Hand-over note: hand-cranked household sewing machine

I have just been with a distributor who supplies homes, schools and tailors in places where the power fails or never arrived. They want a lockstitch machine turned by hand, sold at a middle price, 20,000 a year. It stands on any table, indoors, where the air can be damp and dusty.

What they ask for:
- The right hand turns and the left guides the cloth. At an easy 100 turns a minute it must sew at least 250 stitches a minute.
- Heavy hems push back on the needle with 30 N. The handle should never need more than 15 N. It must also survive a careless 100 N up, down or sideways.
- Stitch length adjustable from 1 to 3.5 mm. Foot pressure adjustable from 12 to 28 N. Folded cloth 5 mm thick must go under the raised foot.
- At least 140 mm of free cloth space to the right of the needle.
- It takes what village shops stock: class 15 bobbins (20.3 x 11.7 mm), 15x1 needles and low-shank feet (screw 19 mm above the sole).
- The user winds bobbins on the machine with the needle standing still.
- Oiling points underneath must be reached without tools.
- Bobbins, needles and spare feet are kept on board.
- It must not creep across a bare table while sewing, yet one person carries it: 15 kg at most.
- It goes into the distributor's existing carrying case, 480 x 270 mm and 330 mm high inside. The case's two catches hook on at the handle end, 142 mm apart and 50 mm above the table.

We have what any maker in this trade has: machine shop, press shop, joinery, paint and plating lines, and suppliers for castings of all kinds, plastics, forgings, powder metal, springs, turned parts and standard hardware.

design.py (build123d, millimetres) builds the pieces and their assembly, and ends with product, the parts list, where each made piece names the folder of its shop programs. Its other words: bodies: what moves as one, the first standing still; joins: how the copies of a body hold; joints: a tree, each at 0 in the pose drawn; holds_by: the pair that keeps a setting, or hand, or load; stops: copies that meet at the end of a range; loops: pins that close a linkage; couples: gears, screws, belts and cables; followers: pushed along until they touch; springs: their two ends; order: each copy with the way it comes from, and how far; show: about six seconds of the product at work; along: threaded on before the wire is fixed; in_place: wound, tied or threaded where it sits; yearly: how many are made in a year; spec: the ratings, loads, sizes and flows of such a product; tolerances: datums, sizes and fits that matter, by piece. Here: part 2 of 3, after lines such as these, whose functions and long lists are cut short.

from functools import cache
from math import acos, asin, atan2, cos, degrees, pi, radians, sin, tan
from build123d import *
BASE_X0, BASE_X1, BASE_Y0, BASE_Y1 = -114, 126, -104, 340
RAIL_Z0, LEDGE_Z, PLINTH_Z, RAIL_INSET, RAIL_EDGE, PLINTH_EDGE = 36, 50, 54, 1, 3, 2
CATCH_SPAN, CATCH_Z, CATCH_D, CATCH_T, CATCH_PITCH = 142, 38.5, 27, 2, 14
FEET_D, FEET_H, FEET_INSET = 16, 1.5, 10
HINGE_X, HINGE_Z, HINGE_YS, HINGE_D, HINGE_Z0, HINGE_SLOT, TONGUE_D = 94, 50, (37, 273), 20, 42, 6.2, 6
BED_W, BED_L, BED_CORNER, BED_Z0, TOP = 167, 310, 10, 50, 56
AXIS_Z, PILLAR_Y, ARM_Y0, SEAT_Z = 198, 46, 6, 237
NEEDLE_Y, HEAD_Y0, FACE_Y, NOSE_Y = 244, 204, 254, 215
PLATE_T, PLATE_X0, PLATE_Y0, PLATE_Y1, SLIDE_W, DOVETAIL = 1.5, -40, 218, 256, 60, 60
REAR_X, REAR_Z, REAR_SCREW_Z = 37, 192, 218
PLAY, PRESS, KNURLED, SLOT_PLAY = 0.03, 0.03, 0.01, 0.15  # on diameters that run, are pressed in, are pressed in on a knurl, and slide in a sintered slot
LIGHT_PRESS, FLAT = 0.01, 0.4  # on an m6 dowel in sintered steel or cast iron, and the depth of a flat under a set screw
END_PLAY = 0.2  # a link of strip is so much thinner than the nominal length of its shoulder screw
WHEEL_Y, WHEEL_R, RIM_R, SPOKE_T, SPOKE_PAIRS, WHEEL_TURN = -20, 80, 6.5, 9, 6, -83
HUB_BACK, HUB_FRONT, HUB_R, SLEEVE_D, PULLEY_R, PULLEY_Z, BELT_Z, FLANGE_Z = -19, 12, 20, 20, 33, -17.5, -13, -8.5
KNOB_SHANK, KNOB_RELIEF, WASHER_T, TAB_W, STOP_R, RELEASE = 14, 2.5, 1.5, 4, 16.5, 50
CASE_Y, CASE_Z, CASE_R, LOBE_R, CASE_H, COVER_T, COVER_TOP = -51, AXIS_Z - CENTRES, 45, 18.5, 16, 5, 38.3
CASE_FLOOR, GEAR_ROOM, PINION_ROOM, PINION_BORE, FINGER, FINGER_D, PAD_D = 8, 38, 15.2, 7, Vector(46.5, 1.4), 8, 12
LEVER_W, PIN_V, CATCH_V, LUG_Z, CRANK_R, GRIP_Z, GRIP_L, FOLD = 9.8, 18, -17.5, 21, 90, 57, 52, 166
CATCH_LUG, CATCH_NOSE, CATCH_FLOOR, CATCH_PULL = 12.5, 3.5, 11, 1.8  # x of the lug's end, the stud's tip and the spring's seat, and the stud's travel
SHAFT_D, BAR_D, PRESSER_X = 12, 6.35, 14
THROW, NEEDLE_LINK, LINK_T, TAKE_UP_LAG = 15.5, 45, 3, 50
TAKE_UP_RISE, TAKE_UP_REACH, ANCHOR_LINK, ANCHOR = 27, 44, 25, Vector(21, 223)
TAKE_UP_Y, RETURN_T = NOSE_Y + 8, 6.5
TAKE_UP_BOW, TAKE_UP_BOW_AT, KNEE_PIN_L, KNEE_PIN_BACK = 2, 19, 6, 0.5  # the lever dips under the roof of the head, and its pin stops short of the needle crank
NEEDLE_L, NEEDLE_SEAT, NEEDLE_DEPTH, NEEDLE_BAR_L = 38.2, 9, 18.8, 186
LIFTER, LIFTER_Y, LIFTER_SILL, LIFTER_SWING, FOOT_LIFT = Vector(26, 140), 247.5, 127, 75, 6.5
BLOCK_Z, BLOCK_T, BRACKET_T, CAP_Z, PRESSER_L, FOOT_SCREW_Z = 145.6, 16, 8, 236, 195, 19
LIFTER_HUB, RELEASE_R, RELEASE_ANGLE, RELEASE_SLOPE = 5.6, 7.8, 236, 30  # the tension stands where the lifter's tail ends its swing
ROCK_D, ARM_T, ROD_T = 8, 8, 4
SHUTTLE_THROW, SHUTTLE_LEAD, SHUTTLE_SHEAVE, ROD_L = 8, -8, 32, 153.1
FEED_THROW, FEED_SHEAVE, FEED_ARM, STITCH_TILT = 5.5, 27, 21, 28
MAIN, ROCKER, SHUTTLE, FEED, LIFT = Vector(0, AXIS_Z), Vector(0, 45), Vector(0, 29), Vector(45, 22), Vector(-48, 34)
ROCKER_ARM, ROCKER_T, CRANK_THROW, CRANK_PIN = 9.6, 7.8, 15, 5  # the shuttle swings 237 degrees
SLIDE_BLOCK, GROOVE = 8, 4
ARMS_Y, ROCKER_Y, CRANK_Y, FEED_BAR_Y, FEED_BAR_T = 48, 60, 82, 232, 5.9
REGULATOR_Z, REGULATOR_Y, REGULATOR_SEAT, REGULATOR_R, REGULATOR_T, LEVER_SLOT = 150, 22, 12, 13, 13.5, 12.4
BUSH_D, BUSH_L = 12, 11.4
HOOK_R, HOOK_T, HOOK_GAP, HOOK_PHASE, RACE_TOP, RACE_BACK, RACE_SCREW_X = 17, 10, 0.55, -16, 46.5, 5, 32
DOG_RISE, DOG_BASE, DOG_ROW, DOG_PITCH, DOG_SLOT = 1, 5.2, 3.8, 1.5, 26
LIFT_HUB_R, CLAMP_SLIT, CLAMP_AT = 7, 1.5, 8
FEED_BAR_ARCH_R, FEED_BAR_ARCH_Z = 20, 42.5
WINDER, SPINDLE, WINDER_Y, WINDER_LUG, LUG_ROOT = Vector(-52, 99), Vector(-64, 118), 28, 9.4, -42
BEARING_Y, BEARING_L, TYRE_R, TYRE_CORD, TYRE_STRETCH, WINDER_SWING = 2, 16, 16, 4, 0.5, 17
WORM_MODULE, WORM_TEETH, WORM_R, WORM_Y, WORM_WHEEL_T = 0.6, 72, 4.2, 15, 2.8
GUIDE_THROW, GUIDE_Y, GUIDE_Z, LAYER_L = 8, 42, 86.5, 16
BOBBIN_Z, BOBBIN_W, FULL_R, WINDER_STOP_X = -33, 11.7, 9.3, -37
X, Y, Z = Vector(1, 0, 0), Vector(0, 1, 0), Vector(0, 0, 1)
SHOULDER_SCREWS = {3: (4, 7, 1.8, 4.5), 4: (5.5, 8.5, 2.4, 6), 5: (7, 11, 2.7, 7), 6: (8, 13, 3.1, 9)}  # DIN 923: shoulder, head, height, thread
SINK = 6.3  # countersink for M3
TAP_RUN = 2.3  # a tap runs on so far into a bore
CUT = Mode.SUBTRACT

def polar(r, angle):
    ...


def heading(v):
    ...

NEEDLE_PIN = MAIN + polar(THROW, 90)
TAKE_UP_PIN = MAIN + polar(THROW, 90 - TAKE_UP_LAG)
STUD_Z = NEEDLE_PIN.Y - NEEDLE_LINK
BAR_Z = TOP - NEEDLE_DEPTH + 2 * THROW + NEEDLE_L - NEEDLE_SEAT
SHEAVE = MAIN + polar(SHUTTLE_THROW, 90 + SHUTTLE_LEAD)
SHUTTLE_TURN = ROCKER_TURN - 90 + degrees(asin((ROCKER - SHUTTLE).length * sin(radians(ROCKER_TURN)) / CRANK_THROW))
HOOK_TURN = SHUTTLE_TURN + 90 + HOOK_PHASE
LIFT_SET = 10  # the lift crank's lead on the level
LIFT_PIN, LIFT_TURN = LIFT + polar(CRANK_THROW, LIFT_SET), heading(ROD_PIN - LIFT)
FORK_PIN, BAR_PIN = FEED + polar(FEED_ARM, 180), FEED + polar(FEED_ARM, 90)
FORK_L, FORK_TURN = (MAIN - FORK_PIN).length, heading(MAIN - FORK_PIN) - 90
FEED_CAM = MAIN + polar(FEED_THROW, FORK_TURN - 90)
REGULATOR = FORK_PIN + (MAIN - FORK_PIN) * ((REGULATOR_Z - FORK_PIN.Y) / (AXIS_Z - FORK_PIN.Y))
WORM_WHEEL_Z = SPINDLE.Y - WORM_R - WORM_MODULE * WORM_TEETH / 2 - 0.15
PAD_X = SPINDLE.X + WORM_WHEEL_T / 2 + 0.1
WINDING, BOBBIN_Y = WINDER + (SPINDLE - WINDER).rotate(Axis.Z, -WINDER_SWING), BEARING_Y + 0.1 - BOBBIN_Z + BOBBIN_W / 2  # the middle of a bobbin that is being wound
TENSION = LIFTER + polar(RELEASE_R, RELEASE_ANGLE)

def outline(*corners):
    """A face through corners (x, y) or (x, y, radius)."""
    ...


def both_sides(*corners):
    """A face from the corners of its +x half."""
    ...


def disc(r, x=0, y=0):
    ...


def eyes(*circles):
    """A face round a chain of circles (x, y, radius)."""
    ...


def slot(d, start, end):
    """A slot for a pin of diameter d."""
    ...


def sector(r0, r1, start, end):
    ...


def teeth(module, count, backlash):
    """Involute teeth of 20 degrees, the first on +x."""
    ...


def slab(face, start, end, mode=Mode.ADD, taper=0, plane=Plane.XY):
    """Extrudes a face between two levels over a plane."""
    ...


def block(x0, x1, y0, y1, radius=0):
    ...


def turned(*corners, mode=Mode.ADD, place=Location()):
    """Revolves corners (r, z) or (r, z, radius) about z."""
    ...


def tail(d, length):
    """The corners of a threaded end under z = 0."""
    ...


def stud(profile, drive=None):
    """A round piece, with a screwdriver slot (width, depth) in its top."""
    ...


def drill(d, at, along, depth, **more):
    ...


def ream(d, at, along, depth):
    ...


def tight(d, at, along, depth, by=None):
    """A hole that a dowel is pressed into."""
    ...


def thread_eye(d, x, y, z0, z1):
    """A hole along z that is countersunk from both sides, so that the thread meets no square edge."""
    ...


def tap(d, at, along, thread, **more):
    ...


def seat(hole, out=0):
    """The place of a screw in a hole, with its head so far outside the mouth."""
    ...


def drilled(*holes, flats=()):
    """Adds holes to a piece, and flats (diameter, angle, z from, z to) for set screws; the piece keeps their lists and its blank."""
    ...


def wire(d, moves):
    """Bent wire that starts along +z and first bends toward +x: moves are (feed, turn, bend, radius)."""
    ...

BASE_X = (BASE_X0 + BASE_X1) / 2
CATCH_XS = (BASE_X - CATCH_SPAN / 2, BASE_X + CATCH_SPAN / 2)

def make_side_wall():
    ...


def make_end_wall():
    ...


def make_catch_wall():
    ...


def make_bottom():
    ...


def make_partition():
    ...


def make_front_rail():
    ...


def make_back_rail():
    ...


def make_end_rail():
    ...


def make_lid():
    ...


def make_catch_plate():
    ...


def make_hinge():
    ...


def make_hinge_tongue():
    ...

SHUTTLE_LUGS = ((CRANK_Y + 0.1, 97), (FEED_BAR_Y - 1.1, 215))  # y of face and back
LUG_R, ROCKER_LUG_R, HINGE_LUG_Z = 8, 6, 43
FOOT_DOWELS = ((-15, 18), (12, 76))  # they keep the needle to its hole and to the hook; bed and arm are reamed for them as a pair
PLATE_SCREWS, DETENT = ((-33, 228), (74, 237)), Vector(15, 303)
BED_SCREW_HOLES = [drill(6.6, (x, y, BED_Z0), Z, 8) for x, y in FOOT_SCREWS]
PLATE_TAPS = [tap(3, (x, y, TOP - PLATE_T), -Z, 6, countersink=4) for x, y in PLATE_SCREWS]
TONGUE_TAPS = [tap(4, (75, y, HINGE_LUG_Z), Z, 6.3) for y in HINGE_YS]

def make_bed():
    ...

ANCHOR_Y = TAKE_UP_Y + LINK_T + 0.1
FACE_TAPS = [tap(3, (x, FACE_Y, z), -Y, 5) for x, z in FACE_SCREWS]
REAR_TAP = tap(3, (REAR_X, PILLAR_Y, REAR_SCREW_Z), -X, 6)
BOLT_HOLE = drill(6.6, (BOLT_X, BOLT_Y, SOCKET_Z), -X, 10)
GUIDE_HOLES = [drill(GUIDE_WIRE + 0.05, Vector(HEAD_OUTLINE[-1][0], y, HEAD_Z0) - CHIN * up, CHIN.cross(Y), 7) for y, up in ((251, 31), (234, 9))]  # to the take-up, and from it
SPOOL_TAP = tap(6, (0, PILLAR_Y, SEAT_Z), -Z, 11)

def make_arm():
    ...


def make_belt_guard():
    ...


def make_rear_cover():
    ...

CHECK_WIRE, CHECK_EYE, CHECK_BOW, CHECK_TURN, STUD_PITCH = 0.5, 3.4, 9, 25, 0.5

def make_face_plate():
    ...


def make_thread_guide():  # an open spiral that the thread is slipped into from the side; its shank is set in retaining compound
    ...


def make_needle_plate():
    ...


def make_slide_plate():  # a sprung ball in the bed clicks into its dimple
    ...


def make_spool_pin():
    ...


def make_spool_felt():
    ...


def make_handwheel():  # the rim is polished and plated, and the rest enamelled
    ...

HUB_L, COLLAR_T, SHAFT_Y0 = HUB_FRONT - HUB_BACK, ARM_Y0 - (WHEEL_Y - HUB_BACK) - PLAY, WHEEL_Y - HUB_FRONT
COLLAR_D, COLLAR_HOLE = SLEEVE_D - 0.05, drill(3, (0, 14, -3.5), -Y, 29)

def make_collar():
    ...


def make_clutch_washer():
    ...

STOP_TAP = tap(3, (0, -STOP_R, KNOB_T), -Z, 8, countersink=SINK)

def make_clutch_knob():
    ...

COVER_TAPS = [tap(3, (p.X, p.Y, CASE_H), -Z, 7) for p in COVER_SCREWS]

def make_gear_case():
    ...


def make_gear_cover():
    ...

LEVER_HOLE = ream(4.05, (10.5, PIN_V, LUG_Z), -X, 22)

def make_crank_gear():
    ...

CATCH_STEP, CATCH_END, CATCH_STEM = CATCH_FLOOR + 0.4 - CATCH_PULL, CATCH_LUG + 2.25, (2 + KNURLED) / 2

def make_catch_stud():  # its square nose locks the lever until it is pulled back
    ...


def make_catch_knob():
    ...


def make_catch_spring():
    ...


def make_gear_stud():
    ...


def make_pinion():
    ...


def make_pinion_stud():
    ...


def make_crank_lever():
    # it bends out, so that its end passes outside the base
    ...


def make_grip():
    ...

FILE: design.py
def make_grip_washer():
    with BuildPart() as washer:
        turned((2.6, 0), (5.2, 0), (5.2, 1), (2.6, 1))
    return washer.part


GRIP_PIN_R, GRIP_PIN_L, GRIP_SEAT = (5 + PRESS) / 2, GRIP_L + 1.6, 9

GRIP_PIN = (0, -GRIP_SEAT), (GRIP_PIN_R, -GRIP_SEAT, 0.5), (GRIP_PIN_R, GRIP_PIN_L), (3.1, GRIP_PIN_L), (3.1, GRIP_PIN_L + 1.2, 1), (0, GRIP_PIN_L + 1.2)


def make_grip_pin():
    return stud(GRIP_PIN)


# ---------------------------------------------------------------- arm shaft, needle and take-up
SHAFT_L, ECCENTRIC_Z = TAKE_UP_Y - 0.2 - SHAFT_Y0, TAKE_UP_Y - 0.2 - ARMS_Y


def bar(d, length):
    with BuildPart() as part:
        slab(disc((d - PLAY) / 2), 0, length)
    return part.part


@drilled(tap(8, (0, 0, SHAFT_L), -Z, 17), drill(3, (0, SHAFT_D / 2, SHAFT_L - HUB_L - 3.5), -Y, 13),
         flats=[(SHAFT_D, 180, 0, ARM_T - 0.5), (SHAFT_D, 0, ECCENTRIC_Z, ECCENTRIC_Z + ARM_T)])
def make_arm_shaft():
    return bar(SHAFT_D, SHAFT_L)


def set_screw_tap(angle, outside, d, z, at=(0, 0)):
    """An M4 hole from the rim of a hub into its bore of diameter d."""
    return tap(4, Vector(*at, z) + polar(outside, angle), -polar(1, angle), outside - d / 2 + TAP_RUN)


def pressing(hole, flat=0):
    """The place of a set screw whose tip bears on the shaft, or on a flat of it."""
    return seat(hole, 5 + TAP_RUN - PLAY / 2 - flat - hole["tap_depth"])


@drilled(set_screw_tap(90 + TAKE_UP_LAG, 19, SHAFT_D, 4), set_screw_tap(90, 9, 7, 4, (THROW, 0)), ream(SHAFT_D, (0, 0, 0), Z, 9), ream(7, (THROW, 0, 0), Z, 9))
def make_needle_crank():
    with BuildPart() as crank:
        slab(disc(19) & outline((-20, -20), (-2, -20), (5, -9), (5, 9), (-2, 20), (-20, 20)), 0, ARM_T)  # counterweight
        slab(disc(21.5) & block(0, 22, -9, 9), 0, ARM_T)
    return crank.part


RETURN_L, RETURN_H = (NEEDLE_PIN - TAKE_UP_PIN).length, RETURN_T + LINK_T + 7.9


@drilled(tap(4, (RETURN_L, 0, 0), Z, RETURN_T + 1.5), flats=[(7, -TAKE_UP_LAG / 2, RETURN_H - 7, RETURN_H)])
def make_return_crank():  # the flat fixes the needle's throw
    with BuildPart() as crank:
        slab(eyes((0, 0, 5.5), (RETURN_L, 0, 5)), 0, RETURN_T)
        slab(disc((7 - PLAY) / 2), RETURN_T, RETURN_H)
    return crank.part


def link(length, r0, r1, waist, thickness):
    with BuildPart() as part:
        for face in (disc(r0), disc(r1, length), block(0, length, -waist / 2, waist / 2)):
            slab(face, 0, thickness)
        fillet([e for e in part.edges().filter_by(Axis.Z) if abs(abs(e.center().Y) - waist / 2) < 1e-3], 4)
    return part.part


@drilled(ream(5.5, (0, 0, 0), Z, 4), ream(6, (NEEDLE_LINK, 0, 0), Z, 4))
def make_needle_link():
    return link(NEEDLE_LINK, 6.2, 6.2, 7, LINK_T - END_PLAY)


@drilled(ream(5.5, (0, 0, 0), Z, 4), tight(4, (ANCHOR_LINK, 0, 0), Z, 4))
def make_anchor_link():
    return link(ANCHOR_LINK, 5.2, 4.8, 6, LINK_T - END_PLAY)


@drilled(ream(7, (0, 0, 0), Z, 4), ream(4.05, (TAKE_UP_RISE, 0, 0), Z, 4), *thread_eye(2, TAKE_UP_RISE, TAKE_UP_REACH, 0, LINK_T))
def make_take_up():
    with BuildPart() as lever:
        slab(eyes((0, 0, 6.5), (TAKE_UP_RISE, 0, 5)), 0, LINK_T)
        slab(eyes((TAKE_UP_RISE, 0, 3.2), (TAKE_UP_RISE - TAKE_UP_BOW, TAKE_UP_BOW_AT, 2.9), (TAKE_UP_RISE, TAKE_UP_REACH, 2.6)), 0, LINK_T)
    return lever.part


LINK_Y = ANCHOR_Y + RETURN_T + 0.05


@drilled(tap(4, (0, 0, -8), Z, 7.2), ream(BAR_D, (0, 6, 0), -Y, 13))
def make_bar_stud():
    face = NEEDLE_Y - LINK_Y - LINK_T - 0.2
    with BuildPart() as part:
        slab(disc(6), -8, face)
        slab(disc((6 - PLAY) / 2), face, face + LINK_T)
    return part.part


SHANK_R, NEEDLE_FLAT, NEEDLE_GROOVE, CLAMP_R, CLAMP_MOUTH = 1.02, 0.5, 2.1, 6.2, 6.5
NEEDLE_GROOVE_L = NEEDLE_SEAT - NEEDLE_GROOVE / 2 * sin(acos(2 * SHANK_R / NEEDLE_GROOVE))  # its round end stops the butt


@drilled(drill(3.2, (0, -BAR_D / 2, 4), Y, 2.5))
def make_needle_bar():  # takes a 15x1 needle, shank 2.04; its flat beds on the groove's floor, so that every size keeps its gap to the hook
    with BuildPart() as part:
        add(bar(BAR_D, NEEDLE_BAR_L))
        slab(eyes((0, 0, NEEDLE_GROOVE / 2), (0, NEEDLE_GROOVE_L, NEEDLE_GROOVE / 2)), -NEEDLE_FLAT, BAR_D, CUT, plane=Plane.XZ)
    return part.part


@drilled(tap(3, (0, -CLAMP_MOUTH, 4), Y, 5), ream(BAR_D, (0, 0, 0), Z, 9), *thread_eye(1.8, -4, -4, 0, 8))
def make_needle_clamp():  # with the last thread eye
    with BuildPart() as clamp:
        slab(eyes((0, 0, CLAMP_R), (-4, -4, 2.6)), 0, 8)
    return clamp.part


# ---------------------------------------------------------------- presser and tension
FOOT_Z, FOOT_W, FOOT_SOCKET, BRACKET_Z = TOP + DOG_RISE, 11, 8, BLOCK_Z + BLOCK_T + DOG_RISE
FOOT_TAP = tap(3, (0, BAR_D / 2, FOOT_SCREW_Z - FOOT_SOCKET), -Y, 7.5)


@drilled(FOOT_TAP)
def make_presser_bar():  # low shank: the screw is 19 over the sole
    return bar(BAR_D, PRESSER_L)


@drilled(drill(3.2, (0, FOOT_W / 2, FOOT_SCREW_Z), -Y, 3))
def make_presser_foot():
    with BuildPart() as foot:
        slab(outline((-27, 2.4), (-27, 1.8), (-22, 0, 8), (5, 0, 2), (6, 2.4)), -FOOT_W / 2, FOOT_W / 2, plane=Plane.XZ)
        slab(block(-30, 2.6 - PRESSER_X, -1.2, 1.2, 1.1), 0, 3, CUT)
        slab(block(-4.5, 4.5, 1, FOOT_W / 2, 0.8), 2.4, 24)
        slab(disc((BAR_D - PLAY) / 2), FOOT_SOCKET, 24, CUT)
    return foot.part


def nosed_block(nose, height):
    near, far = LIFTER_Y - NEEDLE_Y + 0.1, FACE_Y - NEEDLE_Y - 0.1
    with BuildPart() as part:  # the nose slides between the arm and the face plate
        slab(outline((-5.5, -5.5, 5), (5.5, -5.5, 5), (5.5, near, 0.5), (nose, near, 1), (nose, far, 1), (-5.5, far, 2)), 0, height)
    return part.part


@drilled(set_screw_tap(90, FACE_Y - NEEDLE_Y - 0.1, BAR_D, BRACKET_T / 2), ream(BAR_D, (0, 0, 0), Z, 9))
def make_guide_bracket():
    return nosed_block(16, BRACKET_T)


@drilled(ream(BAR_D, (0, 0, 0), Z, BLOCK_T + 1))
def make_lifting_block():  # long enough not to cock on the bar
    return nosed_block(20, BLOCK_T)


@drilled(ream(5.55, (0, 0, 0), Z, 4))
def make_lifter():
    flat = BLOCK_Z + FOOT_LIFT - LIFTER.Y
    with BuildPart() as lifter:
        slab(Rot(0, 0, -LIFTER_SWING) * both_sides((5.3, 0), (2.4, flat, 1)), 0, LINK_T)  # cam, with the flat that holds the foot up
        slab(disc(LIFTER_HUB), 0, LINK_T)
        slab(Rot(0, 0, -63) * eyes((0, 0, 2.5), (20, 0, 2.5), (36, 6, 3.5)), 0, LINK_T)  # handle
        slab(Rot(0, 0, 165) * eyes((0, 0, 3), (12.7, 0, 2)), 0, LINK_T)  # tail, which stops it, and runs under the release pin
    return lifter.part


CAP_BORE, CAP_D, CAP_THREAD, CAP_HEAD, CAP_L = 6.5, 14, 20, 22, 27


def make_pressure_cap():
    r = CAP_D / 2
    with BuildPart() as cap:  # M10 x 1, with a knurled head
        turned((CAP_BORE / 2, 0), (4.4, 0), (5, 0.6), (5, CAP_THREAD), (4.2, CAP_THREAD), (4.2, CAP_HEAD), (r, CAP_HEAD), (r, CAP_L - 0.5), (r - 0.5, CAP_L), (CAP_BORE / 2, CAP_L))
    return cap.part


def coil(outer, wire_d, length):
    with BuildPart() as spring:
        turned((outer / 2 - wire_d, 0), (outer / 2, 0), (outer / 2, length), (outer / 2 - wire_d, length))
    return spring.part


PRESSER_SPRING, TENSION_SPRING = (9, 1.2, CAP_Z - BRACKET_Z - BRACKET_T), (8, 0.7, 9)  # outside, wire, fitted length
STUD_TAIL, STUD_COLLAR, STUD_THREAD, STUD_L, SLIT, RELEASE_WASHER_T = 3.3, 4, 11, 26.5, 1.2, 0.6
TENSION_DISC = DISC_T, DISC_BORE, DISC_FLAT, DISC_RIM = 0.8, 2.6, 8, 11


def make_presser_spring():
    return coil(*PRESSER_SPRING)


def make_tension_spring():
    return coil(*TENSION_SPRING)


SLIT_FLOOR = STUD_COLLAR + DISC_T
TENSION_STUD = (*tail(5, STUD_TAIL), (6, 0, 0.4), (6, STUD_COLLAR, 0.4), (2.5, STUD_COLLAR), (2.5, STUD_THREAD - 0.15), (2.5, STUD_THREAD), (2.5, STUD_L), (0, STUD_L))


@drilled(drill(1.7, (0, 0, -STUD_TAIL), Z, 11))
def make_tension_stud():  # hollow for the release pin, and slit for the bar of the washer
    return stud(TENSION_STUD, (SLIT, STUD_L - SLIT_FLOOR))


DISC_Y = FACE_Y + 2 + CHECK_WIRE + STUD_COLLAR + 2 * DISC_T
RELEASE_LIFT, RELEASE_GAP = (RELEASE_R - LIFTER_HUB - 0.3) * tan(radians(RELEASE_SLOPE)), 0.2
RELEASE_Y, RELEASE_CONE = LIFTER_Y + LINK_T + 0.05 - RELEASE_LIFT, 2.5 * tan(radians(RELEASE_SLOPE))
RELEASE_L = DISC_Y - RELEASE_GAP - RELEASE_Y
RELEASE_PIN = (0, 0), (0.3, 0), (2.8, RELEASE_CONE), (2.8, 2), (0.8, 2), (0.8, RELEASE_L), (0, RELEASE_L)


def make_release_pin():  # its cone rests on the lifter's hub; the lifter's tail pushes it out against the washer, which frees the discs
    return stud(RELEASE_PIN)


def make_release_washer():  # the bar also keeps the discs from turning the nut
    with BuildPart() as washer:
        with BuildSketch() as face:
            Circle(5)
            Circle(DISC_BORE, mode=CUT)
            Rectangle(8, SLIT - 0.2)
            fillet([v for v in face.vertices() if abs(v.Y) > 0.1], 0.3)
        extrude(amount=RELEASE_WASHER_T)
    return washer.part


def disc_section(t, bore, flat, rim):
    flare = (rim - flat) / 4
    return (bore, 0), (flat, 0, 6), (rim, flare), (rim, t + flare), (flat, t, 6 - t), (bore, t)


def make_tension_disc():
    return stud(disc_section(*TENSION_DISC))


CHECK_SPRING = (1, 0, 90, CHECK_EYE), (0.5, 0, 180, CHECK_EYE), (5.5, 0, 180, CHECK_BOW), (12, -90, 180, 2.4), (3, 0, 0, 0)


def make_check_spring():  # its eye is clamped under the stud; the thread draws its hook down from the stop, as far as the discs
    return wire(CHECK_WIRE, CHECK_SPRING)

# ---------------------------------------------------------------- shuttle drive and feed
SHEAVE_T = ROD_T + 1
SHEAVES = (tuple(SHEAVE - MAIN)[:2], SHUTTLE_SHEAVE), (tuple(FEED_CAM - MAIN)[:2], FEED_SHEAVE)
SCREW_PAD = 19  # a face square to the set screw, for the drill to start on


@drilled(set_screw_tap(0, SCREW_PAD, SHAFT_D, SHEAVE_T + ARM_T / 2), ream(SHAFT_D, (0, 0, 0), Z, 19))
def make_eccentric():
    with BuildPart() as cam:
        slab(eyes(*[(*at, d / 2 + 2) for at, d in SHEAVES]) + outline((10, -12), (SCREW_PAD, -4, 3), (SCREW_PAD, 7), (10, 7)), SHEAVE_T, SHEAVE_T + ARM_T)
        for (at, d), z in zip(SHEAVES, (0, SHEAVE_T + ARM_T)):
            slab(disc(d / 2 - PLAY, *at), z, z + SHEAVE_T)
    return cam.part

@drilled(ream(5.5, (ROD_L, 0, 0), Z, 5), ream(SHUTTLE_SHEAVE, (0, 0, 0), Z, 5))
def make_connecting_rod():
    return link(ROD_L, SHUTTLE_SHEAVE / 2 + 4.5, 6, 8, ROD_T)


GROOVE_HALF, REGULATOR_GROOVE, ROCKER_GROOVE = (SLIDE_BLOCK + 0.1) / 2, (-9.5, 9.5), (6.5, 35.6)


@drilled(ream(CRANK_PIN + 0.05, (0, 0, 0), Z, GROOVE + 1))
def make_slide_block():  # one runs in the rocker, one in the regulator
    with BuildPart() as part:
        slab(block(*[side * SLIDE_BLOCK / 2 for side in (-1, 1, -1, 1)], 1), 0, GROOVE - 0.1)
    return part.part


@drilled(ream(5.5, (0, 0, 0), Z, 5), tight(CRANK_PIN, (0, (REGULATOR - FORK_PIN).length, 0), Z, 5))
def make_feed_fork():
    gap, tip, thickness = FEED_SHEAVE / 2 + 0.07, FORK_L + 10, ROD_T - END_PLAY
    with BuildPart() as fork:
        slab(both_sides((3.5, 0), (7, FORK_L - 32, 8), (gap + 5, FORK_L - 20, 12), (gap + 5, tip, 2), (gap, tip, 1), (gap, FORK_L - 22, 12)), 0, thickness)
        slab(disc(6), 0, thickness)
    return fork.part


REGULATOR_TAP = tap(5, polar(REGULATOR_R, 180 - FORK_TURN - STITCH_TILT / 2) + Z * (REGULATOR_T - 6), -polar(1, 180 - FORK_TURN - STITCH_TILT / 2), 7)


@drilled(tap(6, (0, 0, REGULATOR_T), -Z, 12), REGULATOR_TAP)
def make_regulator():
    with BuildPart() as regulator:
        slab(disc(REGULATOR_R), 0, REGULATOR_T)
        slab(block(*REGULATOR_GROOVE, -GROOVE_HALF, GROOVE_HALF, 1), 0, GROOVE, CUT)
    return regulator.part


@drilled(ream(8, (0, 0, 0), Z, BUSH_L + 1))
def make_regulator_bush():  # its length, not the cast wall, sets the squeeze of the friction washer
    r, flange = (BUSH_D + PRESS) / 2, REGULATOR_Y - REGULATOR_SEAT
    return stud(((0, 0), (r, 0), (r, flange), (8, flange), (8, BUSH_L), (0, BUSH_L)))


STITCH_LEVER, STITCH_LEVER_SLOT = (*tail(5, 6), (2.8, 0), (2.8, 43, 2.5), (0, 43)), (0.8, 1.5)


def make_stitch_lever():
    return stud(STITCH_LEVER, STITCH_LEVER_SLOT)


@drilled(tap(4, (-ROCKER_ARM, 0, ROCKER_T), -Z, ROCKER_T + 1.5), ream(7, (0, 0, 0), Z, 6))
def make_rocker():
    with BuildPart() as rocker:
        slab(eyes((-ROCKER_ARM, 0, 5), (0, 0, 7.5), (0, -31, 7.5)), 0, ROCKER_T)
        slab(block(-GROOVE_HALF, GROOVE_HALF, *[-end for end in ROCKER_GROOVE], 1), 0, GROOVE, CUT)
        slab(disc(5.8), 4.9, ROCKER_T, CUT)  # the head of its screw lies under the rod
    return rocker.part


HUB_TAP = set_screw_tap(180, 9, ROCK_D, ARM_T / 2)
CLAMP_HOLE = drill(3.4, (-LIFT_HUB_R, -CLAMP_AT, ARM_T / 2), X, LIFT_HUB_R - CLAMP_SLIT / 2)
CLAMP_TAP = tap(3, (CLAMP_SLIT / 2, -CLAMP_AT, ARM_T / 2), X, LIFT_HUB_R + 0.5)
HUB_BORE = ream(ROCK_D, (0, 0, 0), Z, ARM_T + 1)


def hub_arm(length, r):
    with BuildPart() as arm:
        slab(eyes((0, 0, 9), (length, 0, r)), 0, ARM_T)
    return arm.part


@drilled(HUB_TAP, HUB_BORE, tight(CRANK_PIN, (CRANK_THROW, 0, 0), Z, ARM_T + 1, LIGHT_PRESS))
def make_pin_crank():
    return hub_arm(CRANK_THROW, 6.5)


@drilled(HUB_TAP, HUB_BORE, tap(4, (FEED_ARM, 0, 0), Z, ARM_T + 1.5))
def make_feed_arm():
    return hub_arm(FEED_ARM, 5)


@drilled(CLAMP_HOLE, CLAMP_TAP, HUB_BORE)
def make_lift_fork():  # its slit hub is clamped on the shaft where the feed dog stands at its height
    with BuildPart() as fork:
        slab(disc(LIFT_HUB_R) + block(-LIFT_HUB_R, LIFT_HUB_R, 0, -CLAMP_AT - 4), 0, ARM_T)
        slab(eyes((0, 0, 5), (30, 0, 3.5), (40, 0, 6), (47, 0, 6)), 0, ROD_T)
        slab(slot(5.5 - PLAY, (39, 0), (47.6, 0)), 0, ROD_T, CUT)
        slab(block(-CLAMP_SLIT / 2, CLAMP_SLIT / 2, 0, -CLAMP_AT - 4), 0, ARM_T, CUT)
    return fork.part


ROCK_SHAFT_L, SHUTTLE_SHAFT_L = FEED_BAR_Y - ARMS_Y + ARM_T - 0.2, NEEDLE_Y - 2.1 - CRANK_Y + ARM_T


@drilled(flats=[(ROCK_D, 180, 0, ARM_T - 0.5), (ROCK_D, 270, ROCK_SHAFT_L - ARM_T + 0.5, ROCK_SHAFT_L)])
def make_rock_shaft():  # its flats carry the torque of the set screws; it goes in either way round
    return bar(ROCK_D, ROCK_SHAFT_L)


@drilled(flats=[(ROCK_D, 180, 0, 10), (ROCK_D, 180, SHUTTLE_SHAFT_L - ARM_T + 0.5, SHUTTLE_SHAFT_L)])
def make_shuttle_shaft():  # its two flats fix the timing of the hook
    return bar(ROCK_D, SHUTTLE_SHAFT_L)


DOG_SEAT = TOP - DOG_BASE
DOG_SCREWS = [(x, FEED_BAR_Y + 0.1 + FEED_BAR_T / 2 - NEEDLE_Y) for x in (-5, 5)]


@drilled(ream(5.5, BAR_PIN, Z, 7), *[tap(3, (x, DOG_SEAT, FEED_BAR_T / 2), -Y, 11) for x, _ in DOG_SCREWS])
def make_feed_bar():
    x, z = LIFT_PIN.X, LIFT_PIN.Y
    with BuildPart() as part:
        slab(outline((BAR_PIN.X, 41), (BAR_PIN.X, 46), (14, 46, 2), (10, DOG_SEAT, 1), (-10, DOG_SEAT, 1), (-14, 46, 2), (-24, 46, 6), (x, z + 4), (x + 4, z - 2), (-22, 41, 4)), 0, FEED_BAR_T)
        slab(disc(5.8, BAR_PIN.X, BAR_PIN.Y), 0, FEED_BAR_T)
        slab(eyes((x - 3, z, 5.5), (x + 3, z, 5.5)), 0, FEED_BAR_T)
        slab(slot(CRANK_PIN, (x - 3.2, z), (x + 3.2, z)), 0, FEED_BAR_T, CUT)
        slab(disc(FEED_BAR_ARCH_R, SHUTTLE.X, FEED_BAR_ARCH_Z - FEED_BAR_ARCH_R), 0, FEED_BAR_T, CUT)  # arches over the driver's hub
    return part.part


@drilled(*[drill(3.2, (x, y, 3), -Z, 4, countersink=SINK) for x, y in DOG_SCREWS])
def make_feed_dog():
    top = DOG_BASE + DOG_RISE
    saw = [(9 - DOG_PITCH * k - dx, top - dz) for k in range(12) for dx, dz in ((0, 0), (0.2, 0), (DOG_PITCH, 0.7))]
    with BuildPart() as dog:
        slab(block(-9, 9, -12.5, DOG_ROW + 1), 0, 3)
        slab(block(-10, 4.5, 1 - DOG_ROW, DOG_ROW - 1), 0, 3, CUT)  # room for the needle
        for y in (-DOG_ROW, DOG_ROW):
            slab(outline((-9, 3), (9, 3), *saw), y - 1, y + 1, plane=Plane.XZ)
        fillet([e for e in dog.edges().filter_by(Axis.X) if abs(e.center().Z - 3) < 1e-3 and -6 < e.center().Y < 0 and e.length > 17], 0.5)
    return dog.part


RACE_EARS = [polar(22.5, a) for a in (205, 335)]
RACE_FLAT, RACE_FRONT, TRACK_Z = RACE_TOP - SHUTTLE.Y, HOOK_GAP + HOOK_T + 0.05, 0.05 - HOOK_GAP
RACE_GAP, LIP_R, CASE_TURN = 5, 15.8, 125
RACE_COVER_TAPS = [tap(3, (p.X, p.Y, -RACE_FRONT), Z, 6) for p in RACE_EARS]
RACE_HOLES = [drill(3.4, (side * RACE_SCREW_X, RACE_FLAT - 6, 0.7), Y, 7) for side in (-1, 1)]


def race_ring():
    """A ring with two ears, open at the top for the needle and its loop."""
    with BuildSketch() as ring:
        Circle(22)
        with Locations(RACE_EARS):
            Circle(5)
        Circle(LIP_R, mode=CUT)
        add([block(-RACE_GAP, RACE_GAP, 0, 30), block(-30, 30, RACE_FLAT, 30)], mode=CUT)
    return ring.sketch


@drilled(*RACE_COVER_TAPS, *RACE_HOLES)
def make_race():
    with BuildPart() as race:
        slab(race_ring(), -RACE_FRONT, RACE_BACK)
        for side in (-1, 1):
            slab(block(side * LIP_R, side * (RACE_SCREW_X + 5), RACE_FLAT - 6, RACE_FLAT), -RACE_FRONT, RACE_BACK)
        slab(disc(HOOK_R + PLAY), -RACE_FRONT, TRACK_Z, CUT)
    return race.part


RACE_SPRING = 6.2, 0.6, 6.1 - PLATE_T


def make_race_spring():
    return coil(*RACE_SPRING)


def make_race_cover():  # sprung, so that it gives when thread is caught in the track
    with BuildPart() as cover:
        slab(race_ring(), 0, PLATE_T)
        slab(Rot(0, 0, CASE_TURN) * block(10, 18, -2, 2, 1), 0, PLATE_T, CUT)  # notch for the finger of the bobbin case
        for p in RACE_EARS:
            slab(disc(2.1, p.X, p.Y), 0, PLATE_T, CUT)
    return cover.part


TONGUE, NOTCH, THROAT, HEEL, THREAD_GAP = 18, 34, 42, 232, 1.5  # degrees behind the point, and on either side of the driver
CASE_D, BOWL_R, BOWL_H, HOOK_WEB, HORN_R, HORN_T = 22.5, 11.5, 14, 1.2, 13.9, 2.3
POST_R, POST_L, LATCH_R, LATCH_Z = 1.5, 15.9, 1.15, 14.2


def fan(*corners):
    """A face through corners (radius, angle)."""
    return outline(*[tuple(polar(r, a))[:2] for r, a in corners])


def hook_body(stock=0):
    """The point lies on +x and leads clockwise. The beak wedges the loop open, the cone leads it over the
    bobbin case, and past the bottom it slides off the tongue."""
    rim = ((HOOK_R + 2.5 * stock, stock), (HOOK_R + stock, -HOOK_T))
    with BuildPart() as hook:
        turned((BOWL_R, stock), *rim, (LIP_R - 0.3, -HOOK_T), (BOWL_R + 0.6, -BOWL_H), (BOWL_R + 0.15, -BOWL_H))
        slab(sector(10, 20, TONGUE, HEEL) - fan((12.3, TONGUE), (HORN_R + 0.1, THROAT), (25, THROAT), (25, TONGUE)), stock, -BOWL_H, Mode.INTERSECT, 0.6)
        slab(sector(10, 15, 0, NOTCH), stock, -HORN_T - 0.7, CUT)
        with BuildPart():
            turned((HORN_R + 0.7, stock), *rim, (HORN_R + 0.8, -HOOK_T))
            slab(fan((HOOK_R - 0.5, 0), (HORN_R, 24), (HORN_R, THROAT + 2), (20, THROAT + 2), (20, 0)), stock, -HOOK_T, Mode.INTERSECT)
            slab(outline((0, stock), (0, -0.4), (2, -1.3), (9.8, -HOOK_T), (15, -HOOK_T), (15, stock)), 0, 20, Mode.INTERSECT, plane=Plane.YZ)
        slab(disc(CASE_D / 2) + sector(10, 12, NOTCH, HEEL - 1), stock, -HOOK_WEB)
        turned((0, 0), (3.5, 0), (3.5, -HOOK_WEB), (2.55, -HOOK_WEB, 0.5), (2.5, -3), (POST_R + 0.02, -3), (POST_R - 0.04, -POST_L, 0.6), (0, -POST_L))
    return hook.part


def make_hook():
    with BuildPart() as hook:
        add(hook_body())
        slab(disc(3) - disc(LATCH_R), -LATCH_Z, -LATCH_Z - 1, CUT)
    return hook.part


@drilled(set_screw_tap(90 - HOOK_PHASE, 9, ROCK_D, 9), ream(ROCK_D, (0, 0, 1.7), Z, 13))
def make_shuttle_driver():
    with BuildPart() as driver:
        slab(sector(11.8, HORN_R, HEEL + THREAD_GAP, 360 + NOTCH - THREAD_GAP), -HOOK_GAP - HORN_T, -HOOK_GAP)
        slab(sector(11.8, HORN_R, HEEL + THREAD_GAP, 335), -HOOK_GAP, 1.7)  # ends short of the needle
        slab(sector(5, HORN_R, HEEL + THREAD_GAP, 335), 1.7, 5)
        slab(disc(9), 1.7, NEEDLE_Y - SHUTTLE_LUGS[1][0] - 0.1)
    return driver.part


# ---------------------------------------------------------------- winder
REACH = SPINDLE - WINDER
WORM_TAP = tap(4, (PAD_X - WINDER.X, WORM_WHEEL_Z - WINDER.Y, WINDER_Y - WORM_Y), X, 7.2)
GUIDE_TAP = tap(3, (PAD_X - WINDER.X, GUIDE_Z - WINDER.Y, WINDER_Y - GUIDE_Y), X, 6)
POST_HOLE = tight(2, (REACH.X, REACH.Y + 7, WINDER_Y + 6), -Y, 5)


@drilled(tap(6, (0, 0, 0), Z, 10.5), WORM_TAP, GUIDE_TAP, POST_HOLE, ream(6, (REACH.X, REACH.Y, WINDER_Y - BEARING_Y), Z, BEARING_L + 1))
def make_winder_bracket():
    front, pad = WINDER_Y - BEARING_Y + BEARING_L, PAD_X - WINDER.X
    with BuildPart() as bracket:
        slab(eyes((1.5, 1.5, 4), (REACH.X + 2.5, REACH.Y, 4)) + disc(7, REACH.X, REACH.Y), front - BEARING_L, front)
        slab(disc(7), 0, front)
        slab(block(pad, 0, -12, -2) + block(0, 7, -12, 0), 0, 20)
        slab(block(pad, 7, -16.5, -8.2, 1.5), WINDER_Y - GUIDE_Y - 4, 20)  # meets the lug when the winder is off
    return bracket.part


WORM_LEAD, WORM_Z = pi * WORM_MODULE, (-23, -5)
RING_Z = BOBBIN_Z - 6


def spindle_blank():
    r, tip, neck, end, stub = (6 - PLAY) / 2, WORM_R + WORM_MODULE, 3.2, BEARING_L + 0.2, (5 + KNURLED) / 2
    with BuildPart() as spindle:
        turned((0, BOBBIN_Z - 13), (2.5, BOBBIN_Z - 13), (3, BOBBIN_Z - 12.5), (3, BOBBIN_Z), (6, BOBBIN_Z), (6, BOBBIN_Z + 2), (neck, BOBBIN_Z + 2), (neck, WORM_Z[0]),
               (tip, WORM_Z[0]), (tip, WORM_Z[1]), (neck, WORM_Z[1]), (neck, -2), (tip, -2), (tip, 0), (r, 0), (r, end), (stub, end), (stub, end + 11, 1.5), (0, end + 11))
        slab(disc(4) - disc(1.8), RING_Z - 1, RING_Z + 1, CUT)  # for the ring that grips the bobbin
    return spindle.part


def make_winder_spindle():
    root, tip = WORM_R - 1.25 * WORM_MODULE, WORM_R + WORM_MODULE + 0.2
    half = lambda r: WORM_LEAD / 4 + (r - WORM_R) * tan(radians(20))
    with BuildPart() as groove:
        section = Plane.XZ * outline((root, -half(root)), (tip, -half(tip)), (tip, half(tip)), (root, half(root)))
        sweep(section, Edge.make_helix(WORM_LEAD, WORM_LEAD, WORM_R), is_frenet=True)
    with BuildPart() as spindle:
        add(spindle_blank())
        for k in range(-6, 5):
            add(Pos(0, 0, BEARING_Y - WORM_Y + (k + 0.25) * WORM_LEAD) * groove.part, mode=CUT)
    return spindle.part


TYRE_Z = BEARING_Y - BEARING_L - 0.2 - WHEEL_Y


def make_winder_pulley():
    r, root = 13.5, TYRE_R - TYRE_CORD + TYRE_STRETCH
    with BuildPart() as pulley:
        turned((2.5, 0), (r, 0), (r, 9.3), (r - 0.5, 9.8), (2.5, 9.8))
        with Locations((0, 0, TYRE_Z)):
            Torus(root + TYRE_CORD / 2, TYRE_CORD / 2, mode=CUT)
    return pulley.part


@drilled(ream(5.5, (0, 0, 0), Z, 4), tight(3, (0, GUIDE_THROW, 0), Z, 4))
def make_worm_wheel():
    with BuildPart() as wheel:
        slab(teeth(WORM_MODULE, WORM_TEETH, 0.3), 0, WORM_WHEEL_T)
    return wheel.part


GUIDE_HUB, LAYER_H, LAYER_HUB = Vector(GUIDE_Y - WORM_Y, WORM_WHEEL_Z - GUIDE_Z), 7.8, 8.4
GUIDE_PIN = GUIDE_HUB + Y * GUIDE_THROW
LAYER_EYE = polar(LAYER_L, degrees(acos((GUIDE_Y - BOBBIN_Y) / LAYER_L)) + heading(GUIDE_PIN) - heading(GUIDE_HUB))  # under the bobbin's middle at half swing


@drilled(ream(4, (0, 0, 0), Z, 9), *thread_eye(1.5, LAYER_EYE.X, LAYER_EYE.Y, LAYER_H - 2, LAYER_H))
def make_thread_layer():  # swings the thread across the bobbin
    leg, (near, far) = Rot(0, 0, heading(GUIDE_PIN)), (GUIDE_HUB.length + side * (GUIDE_THROW + 0.5) for side in (-1, 1))
    with BuildPart() as layer:
        slab(disc(4), 0, LAYER_HUB)
        slab(eyes((0, 0, 4), (LAYER_EYE.X, LAYER_EYE.Y, 2.5)) + leg * eyes((0, 0, 3), (far, 0, 3.6)), LAYER_H - 2, LAYER_H)
        slab(leg * slot(3, (near, 0), (far, 0)), 0, LAYER_H, CUT)
    return layer.part


WINDER_DISC = 0.5, 2.1, 4.5, 6.5
WINDER_DISC_Z = 0.05 + LAYER_HUB + WINDER_DISC[0]
WINDER_SPRING = 5.2, 0.3, 12.1 - WINDER_DISC_Z - WINDER_DISC[0]
WINDER_STOP, WINDER_STOP_FLATS = (*tail(4, 14), (3.5, 0, 0.4), (3.5, 4, 2.5), (0, 4)), 5.5


def make_winder_disc():  # two of them, on the layer's pivot, brake the thread on its way to the eye
    return stud(disc_section(*WINDER_DISC))


def make_winder_spring():
    return coil(*WINDER_SPRING)


def make_winder_stop():  # reaches between the bobbin's flanges, so that a full bobbin pushes the tyre off the wheel
    with BuildPart() as stop:
        turned(*WINDER_STOP)
        for side in (-1, 1):  # a spanner holds it by its flats, and the crown stays smooth for the thread
            slab(block(side * WINDER_STOP_FLATS / 2, side * 5, -5, 5), 0, 5, CUT)
    return stop.part


# ---------------------------------------------------------------- bought pieces
def slotted_screw(*profile):
    return stud(profile, (0.8, 0.8))


def make_countersunk_screw(length):  # ISO 2009, M3
    return slotted_screw((0, -length), (1.5, -length), (1.5, -1.65), (2.75, -0.4), (2.75, 0), (0, 0))


def make_cheese_screw(d, length, head, height):  # ISO 1207
    return slotted_screw(*tail(d, length), (head / 2, 0), (head / 2, height, 0.4), (0, height))


def make_shoulder_screw(d, length):  # DIN 923
    shoulder, head, height, thread = SHOULDER_SCREWS[d]
    r, h = (shoulder - PLAY) / 2, length + 0.1
    return slotted_screw(*tail(d, thread), (r, 0), (r, h), (head / 2, h), (head / 2, h + height, 0.8), (0, h + height))


def make_wood_screw():
    return slotted_screw((0, -13), (1.75, -10), (1.75, -1.55), (3.25, -0.05), (3.25, 0), (0, 0))


def make_set_screw():
    with BuildPart() as screw:
        turned((0, -5), (1.55, -5), (2, -4.55), (2, 0), (0, 0))
        slab(hexagon(2), 0, -2, CUT)
    return screw.part


def hexagon(across):
    with BuildSketch() as face:
        RegularPolygon(across / 2, 6, major_radius=False)
    return face.sketch


def make_thumb_screw():
    with BuildPart() as screw:
        turned((0, -6), (1.5, -6), (1.5, 0), (3, 0), (3, 5, 1), (6, 5), (6, 7.5), (0, 7.5))
        with Locations((0, 0, 6.25)), PolarLocations(6, 34):
            Box(0.6, 0.6, 2.5, rotation=(0, 0, 45), mode=CUT)
    return screw.part


def make_bolt():
    with BuildPart() as bolt:
        slab(disc(3), -20, 0)
        slab(hexagon(10), 0, 4)
    return bolt.part


def make_lock_nut(d, across, flats, height):
    with BuildPart() as nut:
        slab(hexagon(across) - disc(d / 2), 0, flats)
        slab(disc(0.47 * across) - disc(d / 2), flats, height)
    return nut.part


def make_thin_nut(d, across, height):
    with BuildPart() as nut:
        slab(hexagon(across) - disc(d / 2), 0, height)
    return nut.part


def make_ring(bore, outer, height):
    return coil(outer, (outer - bore) / 2, height)


def make_knurled_nut():
    with BuildPart() as nut:
        turned((2.5, 0), (5, 0), (5, 6.5), (10, 6.5), (10, 11.5), (2.5, 11.5))
    return nut.part

def make_dowel(d, length):
    with BuildPart() as pin:
        turned((0, 0), (0.4 * d, 0), (d / 2, d / 10), (d / 2, length - d / 10), (0.4 * d, length), (0, length))
    return pin.part


def make_spring_pin():  # ISO 8752, 3 x 24
    with BuildPart() as pin:
        turned((0.9, 0), (1.2, 0), (1.5, -0.6), (1.5, -23.4), (1.2, -24), (0.9, -24))
        slab(block(-0.18, 0.18, -2, 0), 0, -24, CUT)
    return pin.part


def make_plunger():
    with BuildPart() as body:
        turned((0, -9), (2, -9), (2, 0), (1.3, 0), (1.3, -5.5), (0, -5.5))
        slab(block(-2, 2, -0.3, 0.3), -9, -8.3, CUT)
    return body.part


def make_plunger_ball():
    with BuildPart() as ball:
        with Locations((0, 0, -0.45)):
            Sphere(1.25)
    return ball.part


def make_o_ring(bore, cord):
    with BuildPart() as ring:
        Torus((bore + cord) / 2, cord / 2)
    return ring.part

def make_needle():  # 15x1, size 90: 33.9 from butt to eye
    with BuildPart() as needle:
        turned((0, 0), (0, -NEEDLE_L), (0.45, 2.5 - NEEDLE_L), (0.45, -14), (SHANK_R, -11), (SHANK_R, 0))
        slab(block(-0.18, 0.18, -35, -33.9), -1, 1, CUT, plane=Plane.XZ)
        slab(block(-2, 2, NEEDLE_FLAT, 2), 0, -14, CUT)
    return needle.part


def make_bobbin():  # class 15
    with BuildPart() as bobbin:
        turned((3.05, 0), (10.15, 0), (10.15, 0.7), (4, 0.7), (4, 11), (10.15, 11), (10.15, BOBBIN_W), (3.05, BOBBIN_W))
    return bobbin.part


def make_bobbin_case():  # class 15
    with BuildPart() as case:
        turned((1.55, -3.1), (2.95, -3.1), (2.95, -13.3), (10.4, -13.3), (10.4, -1.3), (CASE_D / 2, -1.3), (CASE_D / 2, -LATCH_Z, 1.5), (1.55, -LATCH_Z))
        finger = outline((8, -LATCH_Z), (9.5, -LATCH_Z), (12.4, -14.7), (16.3, -10.3), (17.3, -10.3), (17.3, -11.5), (13, -15.7), (10.5, -15.5))
        slab(finger, -1.6, 1.6, plane=Plane.XZ.rotated((0, 0, CASE_TURN)))
    return case.part


def make_case_latch():
    with BuildPart() as latch:
        slab(block(-1, 9.5, -3, 3, 0.9) - eyes((-3, 0, 1.2), (0, 0, 1.2)), -LATCH_Z, -LATCH_Z - 0.9)
    return latch.part


def make_rubber_foot():
    return stud(((0, 0), (FEET_D / 2, 0), (FEET_D / 2, FEET_H), (0, FEET_H)))


def make_spool_tube():
    return make_ring(8, 10.5, 55)


def make_thread():
    return make_ring(10.5, 12, 43)


def at(point, y, turn=0):
    """The place of a piece whose z points to the wheel end, at a point (x, z) of the linkages."""
    return Pos(point.X, y, point.Y) * Rot(90, 0, 0) * Rot(0, 0, turn)


def xyz(point, y):
    return [point.X, y, point.Y]


if __name__ == "__main__":
    over, origin = Rot(180, 0, 0), Vector(0, 0)
    catches = [at(Vector(x, CATCH_Z), BASE_Y0) for x in CATCH_XS]
    hinges = [Pos(HINGE_X, y, 0) for y in HINGE_YS]
    face_plate, guard = at(origin, FACE_Y + 2), at(MAIN, ARM_Y0)
    collar, knob = at(MAIN, WHEEL_Y - HUB_BACK), at(MAIN, SHAFT_Y0 - WASHER_T)
    case, pinion = at(Vector(0, CASE_Z), CASE_Y), at(MAIN, CASE_Y, WHEEL_TURN)
    gear = case * Pos(0, 0, CASE_FLOOR + 0.05)
    grip, catch = gear * Pos(0, -CRANK_R, GRIP_Z), gear * Pos(0, CATCH_V, LUG_Z) * Rot(0, 90, 0)
    eccentric = at(MAIN, ARMS_Y + SHEAVE_T)
    needle_crank = at(MAIN, TAKE_UP_Y + 0.02, 90 - TAKE_UP_LAG)
    bar_stud, needle_bar = at(Vector(0, STUD_Z), NEEDLE_Y), Pos(0, NEEDLE_Y, BAR_Z)
    foot, bracket = Pos(PRESSER_X, NEEDLE_Y, FOOT_Z), Pos(PRESSER_X, NEEDLE_Y, BRACKET_Z)
    tension = at(TENSION, FACE_Y + 2 + CHECK_WIRE) * over
    regulator = at(REGULATOR, REGULATOR_Y + REGULATOR_T, FORK_TURN + STITCH_TILT)
    shuttle_crank, driver = at(SHUTTLE, CRANK_Y, SHUTTLE_TURN), at(SHUTTLE, NEEDLE_Y, HOOK_TURN)
    race, bobbin_case = at(SHUTTLE, NEEDLE_Y), at(SHUTTLE, NEEDLE_Y + HOOK_GAP)
    feed_arms = [at(FEED, ARMS_Y, 180), at(FEED, FEED_BAR_Y, 90)]
    lift_fork, lift_crank = at(LIFT, ARMS_Y, LIFT_TURN), at(LIFT, FEED_BAR_Y, LIFT_SET)
    dog, detent = Pos(0, NEEDLE_Y, DOG_SEAT), Pos(DETENT.X, DETENT.Y, TOP - PLATE_T - 0.3)
    winder, spindle = at(WINDER, WINDER_Y), at(SPINDLE, BEARING_Y + 0.1)
    pulley = spindle * Pos(0, 0, BEARING_L + 0.2)
    worm_stud, layer_stud = (Plane((PAD_X, y, z), x_dir=-Y, z_dir=-X).location for y, z in ((WORM_Y, WORM_WHEEL_Z), (GUIDE_Y, GUIDE_Z)))
    set_screw, thumb_screw, pivot_3, pivot_4 = make_set_screw(), make_thumb_screw(), make_shoulder_screw(4, 3), make_shoulder_screw(4, 4)
    screw_6, screw_8, screw_10 = (make_countersunk_screw(length) for length in (6, 8, 10))
    side_wall, tension_disc, winder_disc, slide_block = make_side_wall(), make_tension_disc(), make_winder_disc(), make_slide_block()

    assembly = Compound(children=[
        make_bottom(),  # Bottom-1
        Pos(BASE_X0, (BASE_Y0 + BASE_Y1) / 2) * Rot(0, 0, -90) * side_wall,  # Side wall-1
        Pos(BASE_X1, (BASE_Y0 + BASE_Y1) / 2) * Rot(0, 0, 90) * side_wall,  # Side wall-2
        Pos(BASE_X, BASE_Y0) * make_catch_wall(),  # Catch wall-1
        Pos(BASE_X, BASE_Y1) * Rot(0, 0, 180) * make_end_wall(),  # End wall-1
        make_partition(),  # Partition-1
        make_front_rail(),  # Front rail-1
        Pos() * make_back_rail(),  # Back rail-1
        make_end_rail(),  # End rail-1
        make_lid(),  # Lid-1
        *[Pos(x, y, 0) * make_rubber_foot() for x in (BASE_X0 + FEET_INSET, BASE_X1 - FEET_INSET) for y in (BASE_Y0 + FEET_INSET, BASE_Y1 - FEET_INSET)],  # Rubber foot
        *[place * make_catch_plate() for place in catches],  # Catch plate
        *[place * seat(h) * make_wood_screw() for place in catches for h in make_catch_plate.holes],  # Catch screw
        *[place * Pos(0, 0, HINGE_Z0) * make_hinge() for place in hinges],  # Hinge
        *[place * Pos(0, 0, RAIL_Z0) * over * make_ring(6.4, 12, 1.6) for place in hinges],  # Hinge washer
        *[place * Pos(0, 0, RAIL_Z0 - 1.6) * over * make_lock_nut(6, 10, 5.2, 7) for place in hinges],  # Hinge nut
        *[place * at(Vector(0, HINGE_Z), 9) * make_dowel(2.5, 18) for place in hinges],  # Hinge pin
        *[place * Pos(0, 0, HINGE_Z) * make_hinge_tongue() for place in hinges],  # Hinge tongue
        *[seat(h, HINGE_LUG_Z + 5 - HINGE_Z + (TONGUE_D - PLAY) / 2) * set_screw for h in TONGUE_TAPS],  # Tongue screw
        Pos() * make_bed(),  # Bed-1
        Pos() * make_arm(),  # Arm-1
        *[seat(h) * make_cheese_screw(6, 16, 10, 3.9) for h in BED_SCREW_HOLES],  # Arm screw
        *[Pos(x, y, BED_Z0) * make_dowel(5, 12) for x, y in FOOT_DOWELS],  # Arm dowel
        *[Plane(seat(h, -4).position, x_dir=Y, z_dir=-Vector(h["along"])).location * make_thread_guide() for h in GUIDE_HOLES],  # Thread guide
        guard * make_belt_guard(),  # Belt guard-1
        *[guard * seat(h) * screw_10 for h in make_belt_guard.holes],  # Guard screw
        Plane((REAR_X, PILLAR_Y, REAR_Z), x_dir=Y, z_dir=X).location * make_rear_cover(),  # Rear cover-1
        seat(REAR_TAP, PLATE_T) * thumb_screw,  # Thumb screw-1
        face_plate * make_face_plate(),  # Face plate-1
        *[seat(h, 2) * screw_6 for h in FACE_TAPS],  # Face screw
        Pos(0, 0, TOP - PLATE_T) * make_needle_plate(),  # Needle plate-1
        *[seat(h, PLATE_T) * screw_6 for h in PLATE_TAPS],  # Plate screw
        Pos(0, PLATE_Y1 - 0.1, TOP - PLATE_T) * make_slide_plate(),  # Slide plate-1
        detent * make_plunger(),  # Slide plunger-1
        detent * make_plunger_ball(),  # Slide ball-1
        seat(SPOOL_TAP) * make_spool_pin(),  # Spool pin-1
        seat(SPOOL_TAP) * make_spool_felt(),  # Spool felt-1
        seat(SPOOL_TAP, 2) * make_spool_tube(),  # Spool-1
        seat(SPOOL_TAP, 6) * make_thread(),  # Thread-1
        at(MAIN, SHAFT_Y0 + SHAFT_L) * make_arm_shaft(),  # Arm shaft-1
        collar * make_collar(),  # Collar-1
        collar * seat(COLLAR_HOLE, -2) * make_spring_pin(),  # Collar pin-1
        at(MAIN, WHEEL_Y, WHEEL_TURN) * make_handwheel(),  # Handwheel-1
        at(MAIN, SHAFT_Y0) * make_clutch_washer(),  # Clutch washer-1
        knob * make_clutch_knob(),  # Clutch knob-1
        knob * seat(STOP_TAP) * screw_8,  # Stop screw-1
        case * make_gear_case(),  # Gear case-1
        seat(BOLT_HOLE) * make_bolt(),  # Crank bolt-1
        case * Pos(0, 0, CASE_H) * make_gear_cover(),  # Gear cover-1
        *[case * seat(h, COVER_T) * Rot(0, 0, 70) * screw_10 for h in COVER_TAPS],  # Cover screw
        gear * make_crank_gear(),  # Crank gear-1
        case * Pos(0, 0, CASE_FLOOR) * Rot(0, 0, 90) * make_gear_stud(),  # Gear stud-1
        pinion * make_pinion(),  # Pinion-1
        pinion * Pos(FINGER - Z) * over * make_dowel(FINGER_D, 35),  # Finger-1
        pinion * Pos(FINGER - Z * 36) * make_ring(7.6, PAD_D, 13),  # Finger pad-1
        at(MAIN, CASE_Y) * make_pinion_stud(),  # Pinion stud-1
        gear * make_crank_lever(),  # Crank lever-1
        gear * seat(LEVER_HOLE, -21.5) * make_dowel(4, 22),  # Lever pin-1
        catch * make_catch_stud(),  # Catch stud-1
        catch * Pos(0, 0, CATCH_NOSE + 3) * make_catch_spring(),  # Catch spring-1
        catch * Pos(0, 0, CATCH_END - 2) * make_catch_knob(),  # Catch knob-1
        grip * Pos(0, 0, 0.3) * make_grip(),  # Grip-1
        grip * Pos(0, 0, GRIP_L + 0.6) * make_grip_washer(),  # Grip washer-1
        grip * make_grip_pin(),  # Grip pin-1
        needle_crank * make_needle_crank(),  # Needle crank-1
